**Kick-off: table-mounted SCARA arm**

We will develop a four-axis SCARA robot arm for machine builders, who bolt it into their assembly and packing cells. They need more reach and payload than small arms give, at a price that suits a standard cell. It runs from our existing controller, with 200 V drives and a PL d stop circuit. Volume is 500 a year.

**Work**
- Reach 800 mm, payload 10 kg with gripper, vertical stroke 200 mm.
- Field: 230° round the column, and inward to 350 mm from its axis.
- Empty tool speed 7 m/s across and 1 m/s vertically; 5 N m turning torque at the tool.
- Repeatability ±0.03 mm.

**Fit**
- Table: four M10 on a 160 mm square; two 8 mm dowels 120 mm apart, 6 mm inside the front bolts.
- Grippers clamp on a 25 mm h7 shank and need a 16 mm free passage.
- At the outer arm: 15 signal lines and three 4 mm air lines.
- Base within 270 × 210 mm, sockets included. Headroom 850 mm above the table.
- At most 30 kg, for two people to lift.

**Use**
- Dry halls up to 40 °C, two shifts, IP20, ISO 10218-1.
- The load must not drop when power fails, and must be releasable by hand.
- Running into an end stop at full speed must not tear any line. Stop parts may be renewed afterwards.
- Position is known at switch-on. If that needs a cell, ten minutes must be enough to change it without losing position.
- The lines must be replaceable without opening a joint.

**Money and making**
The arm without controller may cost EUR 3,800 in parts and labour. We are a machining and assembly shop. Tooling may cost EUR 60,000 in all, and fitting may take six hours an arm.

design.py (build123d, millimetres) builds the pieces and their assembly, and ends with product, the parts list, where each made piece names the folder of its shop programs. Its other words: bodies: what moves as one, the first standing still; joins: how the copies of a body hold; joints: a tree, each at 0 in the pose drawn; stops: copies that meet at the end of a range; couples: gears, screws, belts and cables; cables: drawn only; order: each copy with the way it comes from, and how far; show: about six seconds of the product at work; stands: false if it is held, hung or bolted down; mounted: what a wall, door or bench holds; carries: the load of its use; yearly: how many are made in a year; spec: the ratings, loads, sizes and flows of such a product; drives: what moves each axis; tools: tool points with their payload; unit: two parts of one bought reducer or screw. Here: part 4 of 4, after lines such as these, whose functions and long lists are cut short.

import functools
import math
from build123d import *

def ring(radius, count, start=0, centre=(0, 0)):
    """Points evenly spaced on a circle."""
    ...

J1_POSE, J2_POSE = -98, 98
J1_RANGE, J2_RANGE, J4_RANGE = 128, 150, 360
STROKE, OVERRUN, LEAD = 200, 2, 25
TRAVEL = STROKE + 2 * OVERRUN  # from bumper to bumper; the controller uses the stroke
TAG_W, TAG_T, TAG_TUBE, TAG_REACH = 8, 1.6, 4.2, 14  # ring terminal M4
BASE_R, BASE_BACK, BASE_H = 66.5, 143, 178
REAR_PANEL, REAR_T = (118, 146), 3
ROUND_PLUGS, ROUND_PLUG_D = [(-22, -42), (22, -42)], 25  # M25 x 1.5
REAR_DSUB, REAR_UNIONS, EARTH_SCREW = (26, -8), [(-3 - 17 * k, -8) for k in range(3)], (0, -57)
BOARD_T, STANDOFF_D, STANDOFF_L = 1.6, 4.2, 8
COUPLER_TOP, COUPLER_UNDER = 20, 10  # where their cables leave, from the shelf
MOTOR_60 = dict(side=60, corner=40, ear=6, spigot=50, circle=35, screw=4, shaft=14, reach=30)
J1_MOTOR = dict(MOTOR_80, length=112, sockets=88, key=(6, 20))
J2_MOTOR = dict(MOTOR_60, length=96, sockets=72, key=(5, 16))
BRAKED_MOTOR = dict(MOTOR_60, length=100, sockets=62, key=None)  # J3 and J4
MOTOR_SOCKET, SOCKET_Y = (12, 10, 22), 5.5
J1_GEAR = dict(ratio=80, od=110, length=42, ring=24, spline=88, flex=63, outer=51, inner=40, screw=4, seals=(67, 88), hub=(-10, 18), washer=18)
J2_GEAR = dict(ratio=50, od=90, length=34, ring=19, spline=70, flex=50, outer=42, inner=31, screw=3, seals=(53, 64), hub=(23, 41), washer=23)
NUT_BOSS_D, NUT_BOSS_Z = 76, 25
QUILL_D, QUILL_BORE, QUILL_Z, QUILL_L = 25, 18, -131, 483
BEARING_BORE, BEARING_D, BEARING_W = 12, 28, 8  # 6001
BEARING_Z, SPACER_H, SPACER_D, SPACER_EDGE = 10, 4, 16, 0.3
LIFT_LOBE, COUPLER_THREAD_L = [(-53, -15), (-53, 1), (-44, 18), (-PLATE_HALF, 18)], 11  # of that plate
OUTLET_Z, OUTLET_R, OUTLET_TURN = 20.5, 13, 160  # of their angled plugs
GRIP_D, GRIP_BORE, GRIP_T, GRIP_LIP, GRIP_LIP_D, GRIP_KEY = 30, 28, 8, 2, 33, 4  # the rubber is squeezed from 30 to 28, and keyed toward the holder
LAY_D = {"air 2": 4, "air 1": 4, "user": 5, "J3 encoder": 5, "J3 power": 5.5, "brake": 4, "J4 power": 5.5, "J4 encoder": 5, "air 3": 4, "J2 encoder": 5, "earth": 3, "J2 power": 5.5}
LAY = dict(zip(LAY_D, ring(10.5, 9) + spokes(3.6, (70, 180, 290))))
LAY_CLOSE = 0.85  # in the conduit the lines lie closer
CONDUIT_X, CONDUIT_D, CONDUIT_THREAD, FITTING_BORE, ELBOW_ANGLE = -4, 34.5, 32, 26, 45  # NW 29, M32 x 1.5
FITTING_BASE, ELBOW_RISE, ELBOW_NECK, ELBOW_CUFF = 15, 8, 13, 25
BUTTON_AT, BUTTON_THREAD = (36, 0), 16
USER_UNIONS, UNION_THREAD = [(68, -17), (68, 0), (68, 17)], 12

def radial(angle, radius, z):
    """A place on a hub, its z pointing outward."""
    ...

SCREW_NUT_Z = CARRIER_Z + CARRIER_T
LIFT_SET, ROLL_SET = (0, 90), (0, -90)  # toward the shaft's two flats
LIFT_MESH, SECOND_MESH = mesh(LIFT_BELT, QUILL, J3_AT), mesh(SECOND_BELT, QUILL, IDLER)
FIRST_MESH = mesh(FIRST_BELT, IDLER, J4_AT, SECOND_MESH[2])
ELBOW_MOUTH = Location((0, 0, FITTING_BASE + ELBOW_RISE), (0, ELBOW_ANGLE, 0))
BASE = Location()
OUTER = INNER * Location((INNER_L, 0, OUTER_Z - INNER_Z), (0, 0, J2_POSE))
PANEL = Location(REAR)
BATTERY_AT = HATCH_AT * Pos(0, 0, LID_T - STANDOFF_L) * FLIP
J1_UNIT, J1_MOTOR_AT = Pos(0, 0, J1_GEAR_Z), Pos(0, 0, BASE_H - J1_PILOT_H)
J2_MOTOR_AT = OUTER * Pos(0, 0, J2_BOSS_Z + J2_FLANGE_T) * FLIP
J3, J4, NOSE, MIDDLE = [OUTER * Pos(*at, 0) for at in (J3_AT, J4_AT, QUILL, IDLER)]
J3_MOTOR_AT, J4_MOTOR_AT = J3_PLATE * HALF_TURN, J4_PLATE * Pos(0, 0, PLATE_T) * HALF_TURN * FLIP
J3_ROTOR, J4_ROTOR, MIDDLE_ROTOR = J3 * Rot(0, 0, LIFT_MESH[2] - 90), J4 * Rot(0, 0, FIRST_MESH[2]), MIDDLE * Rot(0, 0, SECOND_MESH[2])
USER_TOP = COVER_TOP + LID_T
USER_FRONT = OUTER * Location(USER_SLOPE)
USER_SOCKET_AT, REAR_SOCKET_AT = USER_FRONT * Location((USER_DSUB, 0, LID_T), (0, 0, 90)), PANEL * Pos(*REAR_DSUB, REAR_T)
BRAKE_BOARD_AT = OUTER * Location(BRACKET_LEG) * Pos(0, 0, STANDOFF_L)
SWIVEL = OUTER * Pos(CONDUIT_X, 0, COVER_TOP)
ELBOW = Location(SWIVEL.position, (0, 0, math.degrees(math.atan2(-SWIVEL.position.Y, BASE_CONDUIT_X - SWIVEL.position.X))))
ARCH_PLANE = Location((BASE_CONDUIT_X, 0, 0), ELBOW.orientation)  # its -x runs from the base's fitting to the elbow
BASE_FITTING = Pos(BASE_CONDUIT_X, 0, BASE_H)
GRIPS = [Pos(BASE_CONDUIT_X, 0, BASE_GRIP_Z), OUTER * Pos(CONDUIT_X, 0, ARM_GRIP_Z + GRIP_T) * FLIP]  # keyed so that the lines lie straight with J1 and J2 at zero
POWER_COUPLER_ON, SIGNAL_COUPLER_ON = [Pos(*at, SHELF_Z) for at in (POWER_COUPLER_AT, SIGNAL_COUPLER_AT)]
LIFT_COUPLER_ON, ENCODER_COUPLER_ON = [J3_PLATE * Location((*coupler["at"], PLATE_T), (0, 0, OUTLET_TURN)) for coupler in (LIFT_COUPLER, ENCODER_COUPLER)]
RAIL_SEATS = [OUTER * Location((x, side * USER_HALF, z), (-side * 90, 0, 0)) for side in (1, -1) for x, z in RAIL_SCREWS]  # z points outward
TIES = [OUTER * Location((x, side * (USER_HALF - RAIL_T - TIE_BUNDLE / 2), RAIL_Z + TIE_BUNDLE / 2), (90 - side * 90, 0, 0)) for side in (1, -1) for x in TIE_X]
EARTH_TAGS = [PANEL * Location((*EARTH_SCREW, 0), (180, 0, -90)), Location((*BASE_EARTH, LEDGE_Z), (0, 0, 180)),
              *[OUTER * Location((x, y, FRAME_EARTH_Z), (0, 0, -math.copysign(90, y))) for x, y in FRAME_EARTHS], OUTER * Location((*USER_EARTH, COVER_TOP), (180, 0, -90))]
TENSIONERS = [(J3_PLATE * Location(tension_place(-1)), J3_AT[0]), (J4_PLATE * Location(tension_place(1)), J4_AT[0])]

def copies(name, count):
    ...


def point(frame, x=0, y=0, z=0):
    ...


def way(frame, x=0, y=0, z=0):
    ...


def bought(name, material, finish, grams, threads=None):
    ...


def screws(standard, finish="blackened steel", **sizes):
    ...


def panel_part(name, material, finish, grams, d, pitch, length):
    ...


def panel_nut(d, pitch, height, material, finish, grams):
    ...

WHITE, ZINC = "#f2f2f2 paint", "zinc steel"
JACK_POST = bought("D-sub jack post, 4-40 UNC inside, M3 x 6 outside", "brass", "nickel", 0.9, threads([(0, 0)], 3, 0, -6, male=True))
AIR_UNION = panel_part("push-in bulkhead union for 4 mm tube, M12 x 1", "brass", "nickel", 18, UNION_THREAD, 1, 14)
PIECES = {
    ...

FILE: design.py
    "Signal socket": panel_part("circular signal connector, 26 poles, keyed, M25 x 1.5", "zinc", "nickel", 65, ROUND_PLUG_D, 1.5, 12),
    "Socket nut": panel_nut(ROUND_PLUG_D, 1.5, 5, "brass", "nickel", 12),
    "User socket": bought("D-sub 15 panel socket with dust cap", "steel and PBT", "light grey plastic", 12),
    "Rear jack post": JACK_POST,
    "Jack post": JACK_POST,
    "Coupler jack post": JACK_POST,
    "Rear air union": AIR_UNION,
    "Air union": AIR_UNION,
    "Rear union nut": panel_nut(UNION_THREAD, 1, 4, "brass", "nickel", 2),
    "Union nut": panel_nut(UNION_THREAD, 1, 4, "brass", "nickel", 2),
    "Release button": panel_part("domed push button 16 mm, 24 V 2 A, with 24 V status lamp", "PC", "white plastic", 9, BUTTON_THREAD, 1, 14),
    "Button nut": panel_nut(BUTTON_THREAD, 1, 3, "brass", "nickel", 3),
    "Earth tag": bought("bare ring terminal 2.5 mm2, M4", "copper, tinned", "tin", 1.2),
    "Earth washer": bought("spring lock washer M4, DIN 127 B, 4.1 x 7.6 x 0.9", "spring steel", ZINC, 0.2),
    # Every screw in the joints, drives and quill is of class 12.9 and goes in with medium threadlocker.
    **screws("ISO4762", Stop_screw="M12x25", Elbow_stop_screw="M10x20", J1_flange_screw="M5x16", J1_spline_screw="M4x20", J1_motor_screw="M5x16",
             Shaft_screw="M4x12", J1_wave_screw="M3x10", J2_spline_screw="M3x20", J2_ring_screw="M3x25", J2_flange_screw="M4x16",
             J2_motor_screw="M4x12", J2_wave_screw="M3x10", Carrier_screw="M5x20", Upper_ring_screw="M4x16", Lower_ring_screw="M4x16", Lift_pulley_screw="M5x10",
             Roll_pulley_screw="M5x10", Lift_plate_screw="M4x12", Roll_plate_screw="M4x12", J3_motor_screw="M4x10", J4_motor_screw="M4x10",
             Housing_screw="M4x20", Wheel_screw="M4x16", Bracket_screw="M4x10", Coupler_bracket_screw="M4x10", Holder_screw="M4x10", Grip_screw="M3x12"),
    **screws("ISO10642", Cap_screw="M3x10", Pinion_flange_screw="M3x8"),
    **screws("ISO4017", Tension_screw="M4x16", Jack_bolt="M4x35"),
    **screws("ISO4762", ZINC, Earth_screw="M4x10", Arm_screw="M4x35", Collar_screw="M4x12", Top_collar_screw="M3x10", Cover_screw="M4x10"),
    **screws("ISO7380", ZINC, Floor_screw="M4x10", Top_plate_screw="M4x8", Rear_panel_screw="M4x10", Earth_stud="M4x10", Hatch_screw="M3x5", Battery_board_screw="M3x6",
             Arm_lid_screw="M4x8", Sleeve_screw="M4x10", Guard_screw="M4x12", Brake_board_screw="M3x6", User_panel_screw="M3x6", Conduit_plate_screw="M3x8",
             Rail_screw="M4x8", Coupler_screw="M3x8"),
    **screws("ISO4026", Lift_set_screw="M4x6", Roll_set_screw="M4x6"),
    **screws("ISO4032", ZINC, Tension_nut="M4", Jack_nut="M4", Earth_nut="M4", User_socket_nut="M3", Coupler_nut="M3"),
    **screws("CLINCH", ZINC, Rail_nut="M4", Panel_nut="M3"),
    **screws("ISO7089", ZINC, Lift_plate_washer="M4", Roll_plate_washer="M4", Housing_washer="M4", Cover_washer="M4"),
    **screws("STANDOFF", ZINC, Hatch_standoff="M3x8", Bracket_standoff="M3x8"),
    **screws("STUD", ZINC, Panel_stud="M4x10"),
}

ABOVE, BELOW, BEHIND, INSIDE = [0, 0, 1], [0, 0, -1], [1, 0, 0], [-1, 0, 0]


def put(names, side=None, travel=40):
    names = [names] if isinstance(names, str) else names
    return {"put": names, "from": side, "travel": travel} if side else {"put": names}


def group(name, *steps):
    return {"group": name, "steps": list(steps)}


def tensioner(k):
    at = TENSIONERS[k][0]
    return [put(f"Tension screw-{k + 1}", way(at, z=1), 20), put(f"Tension nut-{k + 1}", way(at, z=-1), 12)]


def belted(belt, pinion, motor, heading):
    """A pulley with two flanges goes into the wide end of its belt's loop, and then along it."""
    return group(belt, put(f"{belt}-1"), {"put": [f"{pinion}-1"], "path": [[round(-80 * v, 3) for v in way(motor * Rot(0, 0, heading), x=1)], [0, 0, 30]]})


def earthed(k, fastener, side, travel=20):
    return [put(name, side, travel) for name in (f"Earth tag-{k + 1}", f"Earth washer-{k + 1}", fastener)]


def gripped(k, side):
    return [put(f"Cable grip-{k + 1}", side), put(f"Grip cap-{k + 1}", side), put(copies("Grip screw", 2 * k + 2)[-2:], side)]


def rail(hand, k):
    nuts, screws, (flat, *sloping) = copies("Rail nut", 2 * k + 2)[-2:], copies("Rail screw", 2 * k + 2)[-2:], copies("Panel nut", 3 * k + 3)[-3:]
    name, at = f"{hand} rail", RAIL_SEATS[2 * k]
    return [group(name, put(f"{name}-1"), put(nuts, way(at, z=-1), 10), put(flat, BELOW, 10), put(sloping, UNDER_SLOPE, 10)), put(f"@{name}", FORWARD, 70), put(screws, way(at, z=1), 15)]


def set_screws(name, rotor, angles):
    return [put(f"{name}-{k + 1}", way(rotor * radial(a, 0, 0), z=1), 20) for k, a in enumerate(angles)]


SQUARE_TO_SLOPE, UNDER_SLOPE, FORWARD = way(USER_FRONT, z=1), way(USER_FRONT, z=-1), way(OUTER, x=1)
J1_DRIVE = group(
    "J1 drive", put("J1 flange-1"),
    group("J1 reducer", put(["J1 circular spline-1", "J1 flexspline-1", "J1 wave generator-1"]), put("J1 lower O-ring-1", BELOW, 15), put("J1 upper O-ring-1", ABOVE, 5)),
    put("@J1 reducer", ABOVE), put(copies("J1 spline screw", 12), BELOW),
    group("J1 servo", put(["J1 motor-1", "J1 rotor-1"]), put("J1 key-1", BEHIND, 8)),
    put("J1 motor O-ring-1", BELOW, 15), put("@J1 servo", BELOW), put(copies("J1 motor screw", 4), BELOW, 130),
    put("Wave washer plate-1", ABOVE), put(["Shaft screw-1", *copies("J1 wave screw", 3)], ABOVE))
MIDDLE_SHAFT_GROUP = group(
    "middle shaft", put("Middle housing-1"), put(["Bearing outer ring-1", "Bearing inner ring-1"], ABOVE), put("Outer spacer-1", ABOVE), put("Spacer-1", ABOVE),
    put(["Bearing outer ring-2", "Bearing inner ring-2"], ABOVE), put("Circlip-1", ABOVE, 10), put("Middle shaft-1", BELOW, 50),
    put("Spacer-2", ABOVE), put("Wheel key-1", way(MIDDLE_ROTOR, x=1), 8),
    group("jack", put("Jack bolt-1"), put("Jack nut-1", way(OUTER, x=-1), 15)), put("@jack", FORWARD, 15))
J4_DRIVE = group(
    "J4 drive", put("Roll motor plate-1"), put(["J4 motor-1", "J4 rotor-1"], ABOVE), put(copies("J4 motor screw", 4), ABOVE, 110),
    belted("First belt", "Roll pinion", J4, FIRST_MESH[0]), put("@First belt", BELOW), *set_screws("Roll set screw", J4_ROTOR, ROLL_SET), *tensioner(1))
J3_DRIVE = group(
    "J3 drive", put("Lift motor plate-1"), put(["J3 motor-1", "J3 rotor-1"], BELOW), put(copies("J3 motor screw", 4), BELOW, 110), *tensioner(0),
    put(["Lift coupler-1", "Encoder coupler-1"], ABOVE), put(["Lift coupler nut-1", "Encoder coupler nut-1"], BELOW, 15))
OUTER_ARM = group(
    "outer arm", put("Outer frame-1"),
    group("J2 reducer", put(["J2 circular spline-1", "J2 flexspline-1", "J2 wave generator-1"]), put("J2 lower O-ring-1", BELOW, 5), put("J2 upper O-ring-1", ABOVE, 12)),
    put("@J2 reducer", BELOW), put(copies("J2 ring screw", 12), BELOW),
    group("J2 servo", put("J2 flange-1"), put("J2 flange O-ring-1", BELOW, 10), put("J2 motor O-ring-1", ABOVE, 10),
          put(["J2 motor-1", "J2 rotor-1"], ABOVE), put(copies("J2 motor screw", 4), ABOVE, 110), put("J2 key-1", FORWARD, 8)),
    put("@J2 servo", ABOVE, 110), put(copies("J2 flange screw", 4), ABOVE, 120), *earthed(2, "Earth screw-2", ABOVE), *earthed(3, "Earth screw-3", ABOVE),
    put("Wave washer plate-2", BELOW), put(["Shaft screw-2", *copies("J2 wave screw", 3)], BELOW),
    put(["Spline nut ring-1", "Spline nut-1"], ABOVE, 120), put(copies("Lower ring screw", 6), ABOVE, 90),
    MIDDLE_SHAFT_GROUP, put("@middle shaft", ABOVE, 120), put("Second belt-1", BELOW), put("Pinion flange-1", BELOW), put("Pinion flange screw-1", BELOW),
    put("Roll pulley-1", BELOW), put(copies("Roll pulley screw", 6), BELOW), put("Stop sleeve-1", BELOW), put(copies("Sleeve screw", 4), BELOW, 80),
    # The jack bolt tensions the second belt before the housing's screws are tightened.
    put(copies("Housing washer", 4), ABOVE, 90), put(copies("Housing screw", 4), ABOVE, 90),
    put("Middle wheel-1", ABOVE, 80), put("Wheel washer-1", ABOVE, 70), put("Wheel screw-1", ABOVE, 70),
    J4_DRIVE, put("@J4 drive", ABOVE, 120), put(copies("Roll plate washer", 3), ABOVE, 110), put(copies("Roll plate screw", 3), ABOVE, 120),
    # The nuts come on transfer sleeves that keep their balls in; the quill pushes these out, and is run to and fro before the upper nut's screws are tightened.
    put("Nut carrier-1", ABOVE), put(["Screw nut ring-1", "Screw nut-1"], ABOVE), put("Quill-1", BELOW, 450),
    put(copies("Carrier screw", 3), ABOVE), put(copies("Upper ring screw", 6), ABOVE, 50), put("Lift pulley-1", ABOVE, 250), put(copies("Lift pulley screw", 6), ABOVE),
    J3_DRIVE, put("@J3 drive", ABOVE, 170), put(copies("Lift plate washer", 3), ABOVE, 60), put(copies("Lift plate screw", 3), ABOVE, 70),
    belted("Lift belt", "Lift pinion", J3, LIFT_MESH[0]), put("@Lift belt", ABOVE, 250), *set_screws("Lift set screw", J3_ROTOR, LIFT_SET),
    put("Stop cap-1", ABOVE, 240), put(copies("Cap screw", 3), ABOVE),
    put("Guard-1", BELOW, 140), put(copies("Guard screw", 2), BELOW, 60), put("Bumper-1", BELOW, 50), put("Collar-1", BELOW, 50),
    put("Bumper-2", ABOVE, 25), put("Top collar-1", ABOVE, 20), put("Quill circlip-1", ABOVE, 10), put(["Collar screw-1", "Top collar screw-1"], way(OUTER, y=1), 30),
    group("bracket", put("Harness bracket-1"), put(copies("Bracket standoff", 2), way(OUTER, x=-1), 12), put("Brake board-1", FORWARD, 70), put(copies("Brake board screw", 2), FORWARD, 70),
          put("Grip holder-2", FORWARD, 70), put(copies("Holder screw", 4)[2:], way(OUTER, x=-1), 15), *rail("Left", 0), *rail("Right", 1)),
    put("@bracket", ABOVE, 140), put(copies("Bracket screw", 4), ABOVE, 140))
# The harness comes in its conduit, with both plates on and the cover hanging on it. Its lines are clamped, plugged and tied while the arm is open; then the cover comes down
# over the wired user panel, and is screwed on last. For service the elbow is swung forward and the cover is pushed up the conduit, with every line left in place.
COVER_STEPS = [
    *gripped(1, FORWARD),
    group("user panel", put("User panel-1"), put("Panel stud-1", ABOVE, 15), *earthed(4, "Earth nut-2", BELOW),
          put([*copies("Air union", 3), "Release button-1"], ABOVE), put([*copies("Union nut", 3), "Button nut-1"], BELOW),
          put("User socket-2", SQUARE_TO_SLOPE, 15), put(copies("Jack post", 2), SQUARE_TO_SLOPE, 15), put(copies("User socket nut", 2), UNDER_SLOPE, 10)),
    put("@user panel", ABOVE), put(copies("User panel screw", 2), ABOVE, 10), put(copies("User panel screw", 6)[2:], SQUARE_TO_SLOPE, 10),
    {"put": copies("Cable tie", 4), "in_place": "tied"}, put("Cover-1", ABOVE, 300),
    group("conduit plate", put("Conduit plate-1"), put(["Swivel base-1", "Swivel elbow-1"], ABOVE), put("Conduit nut-2", BELOW)),
    put("@conduit plate", ABOVE), put(copies("Conduit plate screw", 4), ABOVE, 12), put(copies("Cover washer", 4), ABOVE, 150), put(copies("Cover screw", 4), ABOVE, 150)]
COUPLER_GROUP = group(
    "couplers", put("Coupler bracket-1"), put(["Power coupler-1", "Signal coupler-1"], ABOVE), put([*copies("Coupler screw", 2), *copies("Coupler jack post", 2)], ABOVE, 30),
    put(copies("Coupler nut", 4), BELOW, 15), put("Grip holder-1", BEHIND), put(copies("Holder screw", 2), INSIDE, 15))
REAR_GROUP = group(
    "rear panel", put("Rear panel-1"), put(["Power socket-1", "Signal socket-1", "User socket-1", *copies("Rear air union", 3)], BEHIND),
    put([*copies("Socket nut", 2), *copies("Rear union nut", 3)], INSIDE), put(["Earth stud-1", *copies("Rear jack post", 2)], BEHIND), *earthed(0, "Earth nut-1", INSIDE))
ORDER = [
    put("Base-1"), *earthed(1, "Earth screw-1", ABOVE), J1_DRIVE, put("@J1 drive", ABOVE, 130), put(copies("J1 flange screw", 8), ABOVE, 70),
    put(copies("Stop post", 2), ABOVE, 50), COUPLER_GROUP, put("@couplers", BEHIND, 80), put(copies("Coupler bracket screw", 2), BEHIND, 80),
    group("inner arm", put("Inner arm-1"), put(copies("Stop screw", 2), BELOW), put("Stop buffer-1", BELOW), put("Elbow stop screw-1", ABOVE), put("Stop ring-1", ABOVE)),
    put("@inner arm", ABOVE, 60), put(copies("Arm screw", 12), ABOVE, 50),
    OUTER_ARM, put("@outer arm", ABOVE), put(copies("J2 spline screw", 12), BELOW, 80), put("Arm lid-1", BELOW, 20), put(copies("Arm lid screw", 8), BELOW),
    *COVER_STEPS, group("top plate", put("Top plate-1"), put(["Conduit fitting-1", "Conduit sleeve-1"], ABOVE), put("Conduit nut-1", BELOW)),
    put("@top plate", ABOVE), put(copies("Top plate screw", 4), ABOVE), *gripped(0, BEHIND),
    REAR_GROUP, put("@rear panel", BEHIND), put(copies("Rear panel screw", 6), BEHIND),
    group("battery", put("Battery hatch-1"), put(copies("Hatch standoff", 4), BEHIND), put("Battery board-1", INSIDE), put(copies("Battery board screw", 4), INSIDE)),
    put("@battery", BEHIND), put(copies("Hatch screw", 2), BEHIND), put("Floor plate-1", BELOW), put(copies("Floor screw", 4), BELOW)]


def placed(steps):
    """All copies that these steps put."""
    return [name for step in steps for name in (placed(step["steps"]) if "group" in step else step["put"]) if name[0] != "@"]


MOVERS = {
    "inner arm": ["Inner arm-1", "Arm lid-1", "J1 flexspline-1", "J1 upper O-ring-1", "J2 circular spline-1", "J2 lower O-ring-1", *copies("Arm screw", 12), *copies("Stop screw", 2),
                  "Stop buffer-1", "Elbow stop screw-1", "Stop ring-1", *copies("Arm lid screw", 8), *copies("J2 spline screw", 12)],
    "J1 rotor": ["J1 rotor-1", "J1 wave generator-1", "J1 key-1", "Wave washer plate-1", "Shaft screw-1", *copies("J1 wave screw", 3)],
    "J2 rotor": ["J2 rotor-1", "J2 wave generator-1", "J2 key-1", "Wave washer plate-2", "Shaft screw-2", *copies("J2 wave screw", 3)],
    "spline nut": ["Spline nut-1", "Roll pulley-1", "Stop sleeve-1", *copies("Roll pulley screw", 6), *copies("Sleeve screw", 4)],
    "quill": ["Quill-1", "Collar-1", "Top collar-1", "Quill circlip-1", "Collar screw-1", "Top collar screw-1", *copies("Bumper", 2)],
    "screw nut": ["Screw nut-1", "Lift pulley-1", "Stop cap-1", *copies("Lift pulley screw", 6), *copies("Cap screw", 3)],
    "J3 rotor": ["J3 rotor-1", "Lift pinion-1", *copies("Lift set screw", 2)],
    "middle shaft": ["Middle shaft-1", "Pinion flange-1", "Pinion flange screw-1", "Middle wheel-1", "Wheel key-1", "Wheel washer-1", "Wheel screw-1", *copies("Spacer", 2), *copies("Bearing inner ring", 2)],
    "J4 rotor": ["J4 rotor-1", "Roll pinion-1", *copies("Roll set screw", 2)],
    "conduit elbow": ["Swivel elbow-1"],
    "conduit sleeve": ["Conduit sleeve-1"],
}
ON_OUTER_ARM = [name for name in placed([OUTER_ARM, *COVER_STEPS]) if not any(name in body for body in MOVERS.values())]


def hinge(name, on, moves, at, **more):
    return {"name": name, "type": "hinge", "on": on, "moves": moves, "at": at, "axis": ABOVE, **more}


def station(body, frame, where, heading):
    """A point of a cable and the way it runs there."""
    return [body, point(frame, *where), way(frame, *heading)]


def laid(body, frame, stops):
    """Stations, and between them bare points of this frame, at which the cable heads as a curve through its two neighbours does."""
    at = [Vector(stop[1] if isinstance(stop, list) else point(frame, *stop)) for stop in stops]
    line = list(stops)
    for k, (a, b, c) in enumerate(zip(at, at[1:], at[2:]), 1):
        if not isinstance(line[k], list):
            line[k] = station(body, Pos(b), (0, 0, 0), (b - a).normalized() * (c - b).length + (c - b).normalized() * (b - a).length)
    return line


def in_base(*stops):
    return laid("base", BASE, stops)


def in_arm(*stops):
    return laid("outer arm", OUTER, stops)


ARCH = [("conduit sleeve", 0, BASE_H + 20, 0), ("conduit sleeve", 0, BASE_H + 42, 0), ("conduit sleeve", -14, 330, -9), ("conduit sleeve", -27, 435, 0),  # body, run, height, lean from upright
        ("inner arm", 57, 597, 54), ("inner arm", 225, 644, 90), ("inner arm", 385, 605, 116)]
TURN_OVER = Rot(0, 180, 0)
CONDUIT = [(body, ARCH_PLANE * Location((-run, 0, z), (0, -lean, 0))) for body, run, z, lean in ARCH]  # places along it, z pointing toward the arm
CONDUIT += [("conduit elbow", ELBOW * ELBOW_MOUTH * Pos(0, 0, ELBOW_NECK + z) * TURN_OVER) for z in (ELBOW_CUFF + 3, 8)]
BUNDLE = [("base", ARCH_PLANE * Pos(0, 0, BASE_H)), *CONDUIT[1:], ("conduit elbow", ELBOW * Pos(0, 0, 6) * TURN_OVER)]
TWIST_FROM, TWIST = -ARCH_PLANE.orientation.Z, 2 * ARCH_PLANE.orientation.Z - J1_POSE - J2_POSE


def in_conduit(line):
    """A line of the harness from grip to grip; the twist spreads evenly between them."""
    (u, v), ends = LAY[line], (-GRIP_LIP, GRIP_T + GRIP_LIP)
    middle = [GRIPS[0].position, *[at.position for _, at in BUNDLE], GRIPS[1].position]
    steps = [(b - a).length for a, b in zip(middle, middle[1:])]
    free = [station(body, at * Rot(0, 0, TWIST_FROM + TWIST * sum(steps[:k + 1]) / sum(steps)), (LAY_CLOSE * u, LAY_CLOSE * v, 0), ABOVE) for k, (body, at) in enumerate(BUNDLE)]
    low, high = [[station(body, grip, (u, v, z), ABOVE) for z in ends] for body, grip in zip(("base", "outer arm"), GRIPS)]
    return low + free + high


def harness(line, finish, start, end):
    """From the base through both grips and the conduit into the outer arm."""
    first, *between, last = in_conduit(line)
    return lead(LAY_D[line], finish, in_base(*start, first) + between + in_arm(last, *end))


def lead(d, finish, through):
    return {"d": d, "finish": finish, "through": through}


def at_rear(where, depth, heading=BELOW):
    """The inner end of a fitting in the rear panel."""
    return station("base", PANEL, (*where, -depth), heading)


def under(coupler, x, y):
    return station("base", coupler, (x, y, -COUPLER_UNDER), ABOVE)


def over(coupler, x, y):
    return station("base", coupler, (x, y, COUPLER_TOP), ABOVE)


def to_plug(coupler):
    return station("outer arm", coupler, (OUTLET_R, 0, OUTLET_Z), INSIDE)


def from_socket(coupler):
    return station("outer arm", coupler, (0, 0, -COUPLER_THREAD_L), BELOW)


def to_motor(body, frame, motor, side, way_in):
    """One of a motor's two sockets, entered along its shaft (1) or against it (-1)."""
    return station(body, frame, (motor["side"] / 2 + MOTOR_SOCKET[0] / 2, side * SOCKET_Y, -motor["sockets"] - way_in * MOTOR_SOCKET[2] / 2), (0, 0, way_in))


def to_j1_motor(side):
    return to_motor("base", J1_MOTOR_AT, J1_MOTOR, side, 1)


def to_j2_motor(side):
    return to_motor("outer arm", J2_MOTOR_AT, J2_MOTOR, side, 1)


def to_j3_motor(side):
    return to_motor("outer arm", J3_MOTOR_AT, BRAKED_MOTOR, side, -1)


def to_j4_motor(side):
    return station("outer arm", J4_MOTOR_AT, (MOTOR_60["side"] / 2 + MOTOR_SOCKET[0], side * SOCKET_Y, -4 - BRAKED_MOTOR["sockets"]), INSIDE)


def to_earth(k, heading=INSIDE):
    return station("outer arm" if k > 1 else "base", EARTH_TAGS[k], (TAG_REACH, 0, TAG_TUBE / 2), heading)


def to_user_panel(where, depth):
    return station("outer arm", OUTER, (*where, USER_TOP - depth), ABOVE)


def tied(k, z=0, heading=BEHIND):
    return station("outer arm", TIES[k], (0, 0, z), heading)


BRAKE_PLUGS = {"controller": (0, -17), "J3 brake": (-8, -2), "J4 brake": (8, -2), "button": (3, 13)}  # on the brake board
BATTERY_PLUG, PLUG_H = (0, 13), 8  # on the battery board


def on_brake_board(plug, heading=ABOVE):
    return station("outer arm", BRAKE_BOARD_AT, (*BRAKE_PLUGS[plug], BOARD_T + PLUG_H), heading)


POWER_PINS, SIGNAL_PINS = ring(6, 5, 90, ROUND_PLUGS[0]), ring(5, 3, 90, ROUND_PLUGS[1])
POWER, ENCODER, EARTH, AIR, GREY, RED = "orange rubber", "green rubber", "yellow rubber", "blue plastic", "grey rubber", "red rubber"
SOCKET_DEPTH, UNION_DEPTH, DSUB_DEPTH = 22 - REAR_T, 17 - REAR_T, 7 - REAR_T
AT_BATTERY, AT_USER_SOCKET = station("base", BATTERY_AT, (*BATTERY_PLUG, BOARD_T + PLUG_H), ABOVE), station("outer arm", USER_SOCKET_AT, (0, 0, -7), ABOVE)
AT_J3_BRAKE, AT_J4_BRAKE = station("outer arm", LIFT_COUPLER_ON, (0, 0, OUTLET_Z + 6), BELOW), to_motor("outer arm", J4_MOTOR_AT, BRAKED_MOTOR, 1, 1)

# The four drives, the 24 V supply and the two-channel stop circuit (PL d) stand in the controller, on single-phase 220 V.
# The fuses of mains and 24 V are there too, and each drive trips on overload of its motor.
# The stop buttons make all drives brake on their path, and then take the torque off them and the 24 V off both brakes (stop category 1).
# Without torque each drive shorts its motor through resistors: that brakes J1 and J2, and lets a released quill sink slowly.
# Speeds and forces are each axis's highest; the controller lowers them by payload and pose, so that J1 and J2 stay within their reducers' torque and tilting moment.
# Rail                            source       load                                 cable
# 200 V three-phase, 14 A peak    drive 1      J1 motor                             power socket, 4 x 1.0 mm2, in the base
# 200 V three-phase, 8.5 A peak   drive 2      J2 motor                             power socket, power coupler, 4 x 0.5 mm2, conduit
# 200 V three-phase, 4.5 A peak   drives 3, 4  J3 and J4 motors                     power socket, power coupler, 4 x 0.5 mm2 each, conduit; J3 by its M12 coupler
# 5 V, 0.15 A each, serial data   drives 1-4   the four encoders                    signal socket, signal coupler, three screened pairs each; J3 by its M8 coupler
# 3.6 V, 0.2 mA                   battery      turn counters of the encoders        battery board to the third pair of each encoder cable
# 24 V, 0.7 A                     controller   brake board: two brakes of 0.3 A,    signal socket, signal coupler, 6 x 0.25 mm2, conduit; leads from the board
#                                              button, lamp
# user lines, 24 V 0.5 A; air, 6 bar           the two user sockets; three unions   signal coupler, 15 x 0.08 mm2; three tubes 4 x 2.5
# Protective earth, 1.5 mm2, runs from the power socket to a screw of its own on rear panel, base and outer frame, from there to the user panel,
# and in each motor cable to its motor. The harness unplugs at the two couplers in the base (13 of 15 poles, 42 of 44) and comes off with its conduit, fittings and plates.
# No plug of a 200 V line fits the socket of a signal line. Every line to the rear panel has a loop, so that the panel comes 150 out with all of them on.
# The conduit swivels at both ends and is not wrung. The cables in it are robot cables for 360 deg of twist a metre; J1 and J2 twist them by 257 deg at most, in 1.05 m.
CABLES = [
    lead(CONDUIT_D, "black plastic", [station(body, at, (0, 0, 0), ABOVE) for body, at in CONDUIT]),
    # In the base: the loops from the rear panel
    lead(7, POWER, in_base(at_rear(POWER_PINS[2], SOCKET_DEPTH), (69, -48, 43), (1, -45, 26), (-4, -19, 13), (23, 6, 15), (36, 7, 24), to_j1_motor(-1))),
    lead(5, ENCODER, in_base(at_rear(SIGNAL_PINS[2], SOCKET_DEPTH), (59, 50, 40), (34, 56, 31), (-1, 37, 17), (6, 7, 23), (22, -1, 35), to_j1_motor(1))),
    lead(7, POWER, in_base(at_rear(POWER_PINS[0], SOCKET_DEPTH), (47, -19, 69), (32, -30, 55), (33, -41, 30), (55, -41, 14), (78, -34, 19), under(POWER_COUPLER_ON, -3, 0))),
    lead(7, GREY, in_base(at_rear(SIGNAL_PINS[0], SOCKET_DEPTH), (67, 54, 60), (49, 55, 53), (33, 42, 31), (46, 20, 14), (70, 8, 20), under(SIGNAL_COUPLER_ON, 0, -3))),
    lead(5, GREY, in_base(at_rear(REAR_DSUB, DSUB_DEPTH), (98, 42, 91), (78, 50, 89), (60, 53, 82), (41, 50, 62), (45, 40, 34), (76, 31, 27), under(SIGNAL_COUPLER_ON, 0, 14))),
    lead(3, EARTH, in_base(at_rear(POWER_PINS[1], SOCKET_DEPTH), (83, -36, 61), (64, -36, 58), (41, -29, 37), (49, -22, 19), (85, -23, 22), under(POWER_COUPLER_ON, 5, 0))),
    lead(3, EARTH, in_base(at_rear(POWER_PINS[3], SOCKET_DEPTH), (91, -13, 52), (52, 8, 59), (45, 19, 53), (48, 31, 31), (66, 24, 17), to_earth(1))),
    lead(3, EARTH, in_base(at_rear(POWER_PINS[4], SOCKET_DEPTH), (108, -9, 58), (112, 4, 68), (121, 7, 69), to_earth(0))),
    lead(3, RED, in_base(AT_BATTERY, (103, 16, 110), (97, 46, 94), (95, 44, 59), (102, 29, 52), at_rear(SIGNAL_PINS[1], SOCKET_DEPTH, ABOVE))),
    # The harness
    harness("J2 power", POWER, [over(POWER_COUPLER_ON, 0, -2), (97, -26, 110), (99, -19, 117), (102, -13, 122)],
            [(4, 4, 138), (12, 5, 135), (21, 6, 134), (29, 6, 131), to_j2_motor(-1)]),
    harness("J3 power", POWER, [over(POWER_COUPLER_ON, -6.5, -2), (92, -22, 114), (94, -15, 119), (97, -6, 125)],
            [(-11, -8, 138), (-7, -14, 134), (-2, -20, 133), (6, -26, 134), to_plug(LIFT_COUPLER_ON)]),
    harness("J4 power", POWER, [over(POWER_COUPLER_ON, 6.5, -2), (104, -24, 115), (105, -19, 122)], [(-7, 13, 139), (-2, 20, 134), (3, 26, 133), (12, 33, 134), to_j4_motor(1)]),
    harness("earth", EARTH, [over(POWER_COUPLER_ON, 0, 4), (101, -14, 114), (104, -9, 119), (108, -2, 129)], [(-34, -8, 123), (-34, -11, 100), (-33, -11, 90), to_earth(3)]),
    harness("J2 encoder", ENCODER, [over(SIGNAL_COUPLER_ON, 0, 0), (100, 12, 117), (104, 9, 123)], [(4, -4, 138), (12, -5, 135), (21, -6, 134), (29, -6, 131), to_j2_motor(1)]),
    harness("J3 encoder", ENCODER, [over(SIGNAL_COUPLER_ON, 0, 7), (96, 20, 113), (99, 17, 120)], [(-4, -9, 138), (3, -9, 134), (21, -12, 134), to_plug(ENCODER_COUPLER_ON)]),
    harness("J4 encoder", ENCODER, [over(SIGNAL_COUPLER_ON, 0, -14), (113, -7, 128), (114, -10, 137)], [(1, 15, 138), (6, 20, 134), (14, 26, 132), to_j4_motor(-1)]),
    harness("brake", GREY, [over(SIGNAL_COUPLER_ON, 0, -7), (103, 1, 121), (104, -3, 132)],
            [(-12, 11, 136), (-7, 23, 134), (-3, 30, 139), (0, 33, 155), (-4, 26, 169), on_brake_board("controller", BELOW)]),
    harness("user", GREY, [over(SIGNAL_COUPLER_ON, 0, 14), (99, 25, 115), (103, 21, 120), (107, 17, 125)],
            [(3, -14, 137), (15, -22, 134), (25, -28, 143), (28, -29, 152), (30, -28, 161), tied(3), (80, -18, 178), (87, -13, 178), (99, -4, 183), AT_USER_SOCKET]),
    harness("air 1", AIR, [at_rear(REAR_UNIONS[0], UNION_DEPTH), (101, 20, 63), (96, 20, 37), (110, 8, 25), (128, 2, 38), (132, 9, 63), (118, 13, 105)],
            [(6, -9, 141), (16, -17, 134), (33, -25, 138), to_user_panel(USER_UNIONS[0], 17)]),
    harness("air 2", AIR, [at_rear(REAR_UNIONS[1], UNION_DEPTH), (93, 19, 58), (78, 18, 47), (70, -4, 39), (79, -16, 42), (109, -3, 82), (109, 2, 120)],
            [(9, 0, 141), (43, -1, 135), (67, -1, 164), to_user_panel(USER_UNIONS[1], 17)]),
    harness("air 3", AIR, [at_rear(REAR_UNIONS[2], UNION_DEPTH), (112, 3, 46), (115, 11, 30), (118, 4, 13), (119, -17, 11), (119, -32, 46), (118, -20, 94)],
            [(8, 10, 138), (28, 23, 134), (46, 28, 151), to_user_panel(USER_UNIONS[2], 17)]),
    # In the outer arm
    lead(5.5, POWER, in_arm(from_socket(LIFT_COUPLER_ON), to_j3_motor(1))),
    lead(5, ENCODER, in_arm(from_socket(ENCODER_COUPLER_ON), to_j3_motor(-1))),
    lead(2, RED, in_arm(on_brake_board("J3 brake"), (-9, -11, 180), (-6, -17, 183), tied(2, -1.5), (20, -30, 177), (27, -32, 168), AT_J3_BRAKE)),
    lead(2, RED, in_arm(on_brake_board("J4 brake"), (-8, 18, 185), (-3, 24, 184), tied(0, 1.5), tied(1, 1.5), (61, 23, 181), (61, 16, 173), (56, 19, 161), AT_J4_BRAKE)),

    lead(3, GREY, in_arm(on_brake_board("button"), (-14, -16, 182), (-9, -20, 182), tied(2, 1), (21, -24, 174), (26, -19, 171), (34, -5, 173), to_user_panel(BUTTON_AT, 24))),
    lead(3, EARTH, in_arm(to_earth(4, BEHIND), (75, 22, 195), (68, 26, 188), tied(1, -1, INSIDE), tied(0, -1, INSIDE), (-17, 27, 153), (-20, 25, 142), (-25, 21, 123), to_earth(2))),
]

RAILS = "Left rail-1", "Right rail-1"
product = {
    "name": "Four-axis SCARA robot, 800 mm, 10 kg",
    "yearly": 500,
    "pieces": PIECES,
    "bodies": {"base": ["Base-1"], "outer arm": ON_OUTER_ARM, **MOVERS},
    "joins": [*[[post, "Battery hatch-1", "press"] for post in copies("Hatch standoff", 4)],
              *[[post, "Harness bracket-1", "press"] for post in copies("Bracket standoff", 2)],
              *[["Stop buffer-1", screw, "press"] for screw in copies("Stop screw", 2)], ["Stop ring-1", "Elbow stop screw-1", "press"],
              *[[race, "Middle housing-1", "press"] for race in copies("Bearing outer ring", 2)],
              ["Panel stud-1", "User panel-1", "press"],
              *[[name, RAILS[2 * k // count], how] for piece, count, how in (("Rail nut", 4, "press"), ("Panel nut", 6, "press"), ("Cable tie", 4, "tie")) for k, name in enumerate(copies(piece, count))],
              *[[name, "Quill-1", "clamp"] for name in ("Collar-1", "Top collar-1")],
              *[[name, "Quill-1", "press"] for name in copies("Bumper", 2)]],
    "joints": [
        hinge("J1", "base", "inner arm", point(J1_UNIT, z=30), range=[-J1_RANGE - J1_POSE, J1_RANGE - J1_POSE]),
        hinge("J2", "inner arm", "outer arm", point(OUTER, z=5), range=[-J2_RANGE - J2_POSE, J2_RANGE - J2_POSE]),
        hinge("J4", "outer arm", "spline nut", point(NOSE, z=NUT_BOSS_Z - 5), range=[-J4_RANGE, J4_RANGE]),
        {"name": "J3", "type": "slide", "on": "spline nut", "moves": "quill", "at": point(NOSE, z=NUT_BOSS_Z), "axis": ABOVE, "range": [-TRAVEL, 0]},
        hinge("J1 rotor", "base", "J1 rotor", point(J1_MOTOR_AT)),
        hinge("J2 rotor", "outer arm", "J2 rotor", point(J2_MOTOR_AT)),
        hinge("screw nut", "outer arm", "screw nut", point(NOSE, z=SCREW_NUT_Z - 5)),
        hinge("J3 rotor", "outer arm", "J3 rotor", point(J3_MOTOR_AT)),
        hinge("middle shaft", "outer arm", "middle shaft", point(MIDDLE, z=BEARING_Z + BEARING_W)),
        hinge("J4 rotor", "outer arm", "J4 rotor", point(J4_MOTOR_AT)),
        hinge("conduit swivel", "outer arm", "conduit elbow", point(SWIVEL, z=6), range=[-80, 250]),
        hinge("base swivel", "base", "conduit sleeve", point(BASE_FITTING, z=6), range=[-35, 210]),
    ],
    "stops": [{"joint": "J3", "at": 0, "between": ["Bumper-1", "Stop sleeve-1"]}, {"joint": "J3", "at": -TRAVEL, "between": ["Bumper-2", "Stop cap-1"]}],
    "couples": [
        {"follows": "J1 rotor", "drive": "J1", "ratio": -J1_GEAR["ratio"], "between": ["J1 wave generator-1", "J1 flexspline-1"], "unit": True},
        {"follows": "J2 rotor", "drive": "J2", "ratio": -J2_GEAR["ratio"] - 1, "between": ["J2 wave generator-1", "J2 flexspline-1"], "unit": True},
        # The screw nut also makes one turn with each turn of J4, so that the quill keeps its height
        {"follows": "screw nut", "drive": "J3", "ratio": -360 / LEAD, "between": ["Screw nut-1", "Quill-1"], "unit": True},
        {"follows": "J3 rotor", "drive": "screw nut", "between": ["Lift pinion-1", "Lift pulley-1"], "belt": "Lift belt-1"},
        {"follows": "middle shaft", "drive": "J4", "between": ["Middle shaft-1", "Roll pulley-1"], "belt": "Second belt-1"},
        {"follows": "J4 rotor", "drive": "middle shaft", "between": ["Roll pinion-1", "Middle wheel-1"], "belt": "First belt-1"},
    ],
    "drives": [  # J1 and J2 are rated by their reducers; J3 and J4 by motor x ratio, less 10% for belts and nut; J4's drive limits its peak, to spare the belts
        {"joint": "J1", "by": ["J1 motor-1", "J1 rotor-1"], "rated": 82, "peak": 178, "speed": 360, "brake": False},
        {"joint": "J2", "by": ["J2 motor-1", "J2 rotor-1"], "rated": 33, "peak": 73, "speed": 720, "brake": False},
        {"joint": "J3", "by": ["J3 motor-1", "J3 rotor-1"], "rated": 215, "peak": 640, "speed": 1120, "brake": True, "with": "J4"},
        {"joint": "J4", "by": ["J4 motor-1", "J4 rotor-1"], "rated": 5.7, "peak": 12, "speed": 684, "brake": True},
    ],
    "tools": [{"on": "Quill-1", "at": point(NOSE, z=QUILL_Z), "payload_kg": 10}],
    "carries": [{"on": ["Quill-1"], "newtons": 98}],
    "cables": CABLES,
    "order": ORDER,
    "show": [
        {"move": {"J3": -180}, "seconds": 0.7},
        {"move": {"J3": -10}, "seconds": 0.6},
        {"move": {"J1": 130, "J2": -150, "J4": 180, "conduit swivel": 133, "base swivel": 113}, "seconds": 1.8},
        {"move": {"J3": -STROKE - OVERRUN}, "seconds": 0.7},
        {"move": {"J3": -OVERRUN}, "seconds": 0.6},
        {"move": {"J1": 0, "J2": 0, "J4": 0, "conduit swivel": 0, "base swivel": 0}, "seconds": 1.6},
    ],
    "stands": False,
    "mounted": ["Base-1"],
    "spec": {"grams": 25000, "volts": 200, "ip": 20, "mates": [["Base-1", "holes 160"]]},
}
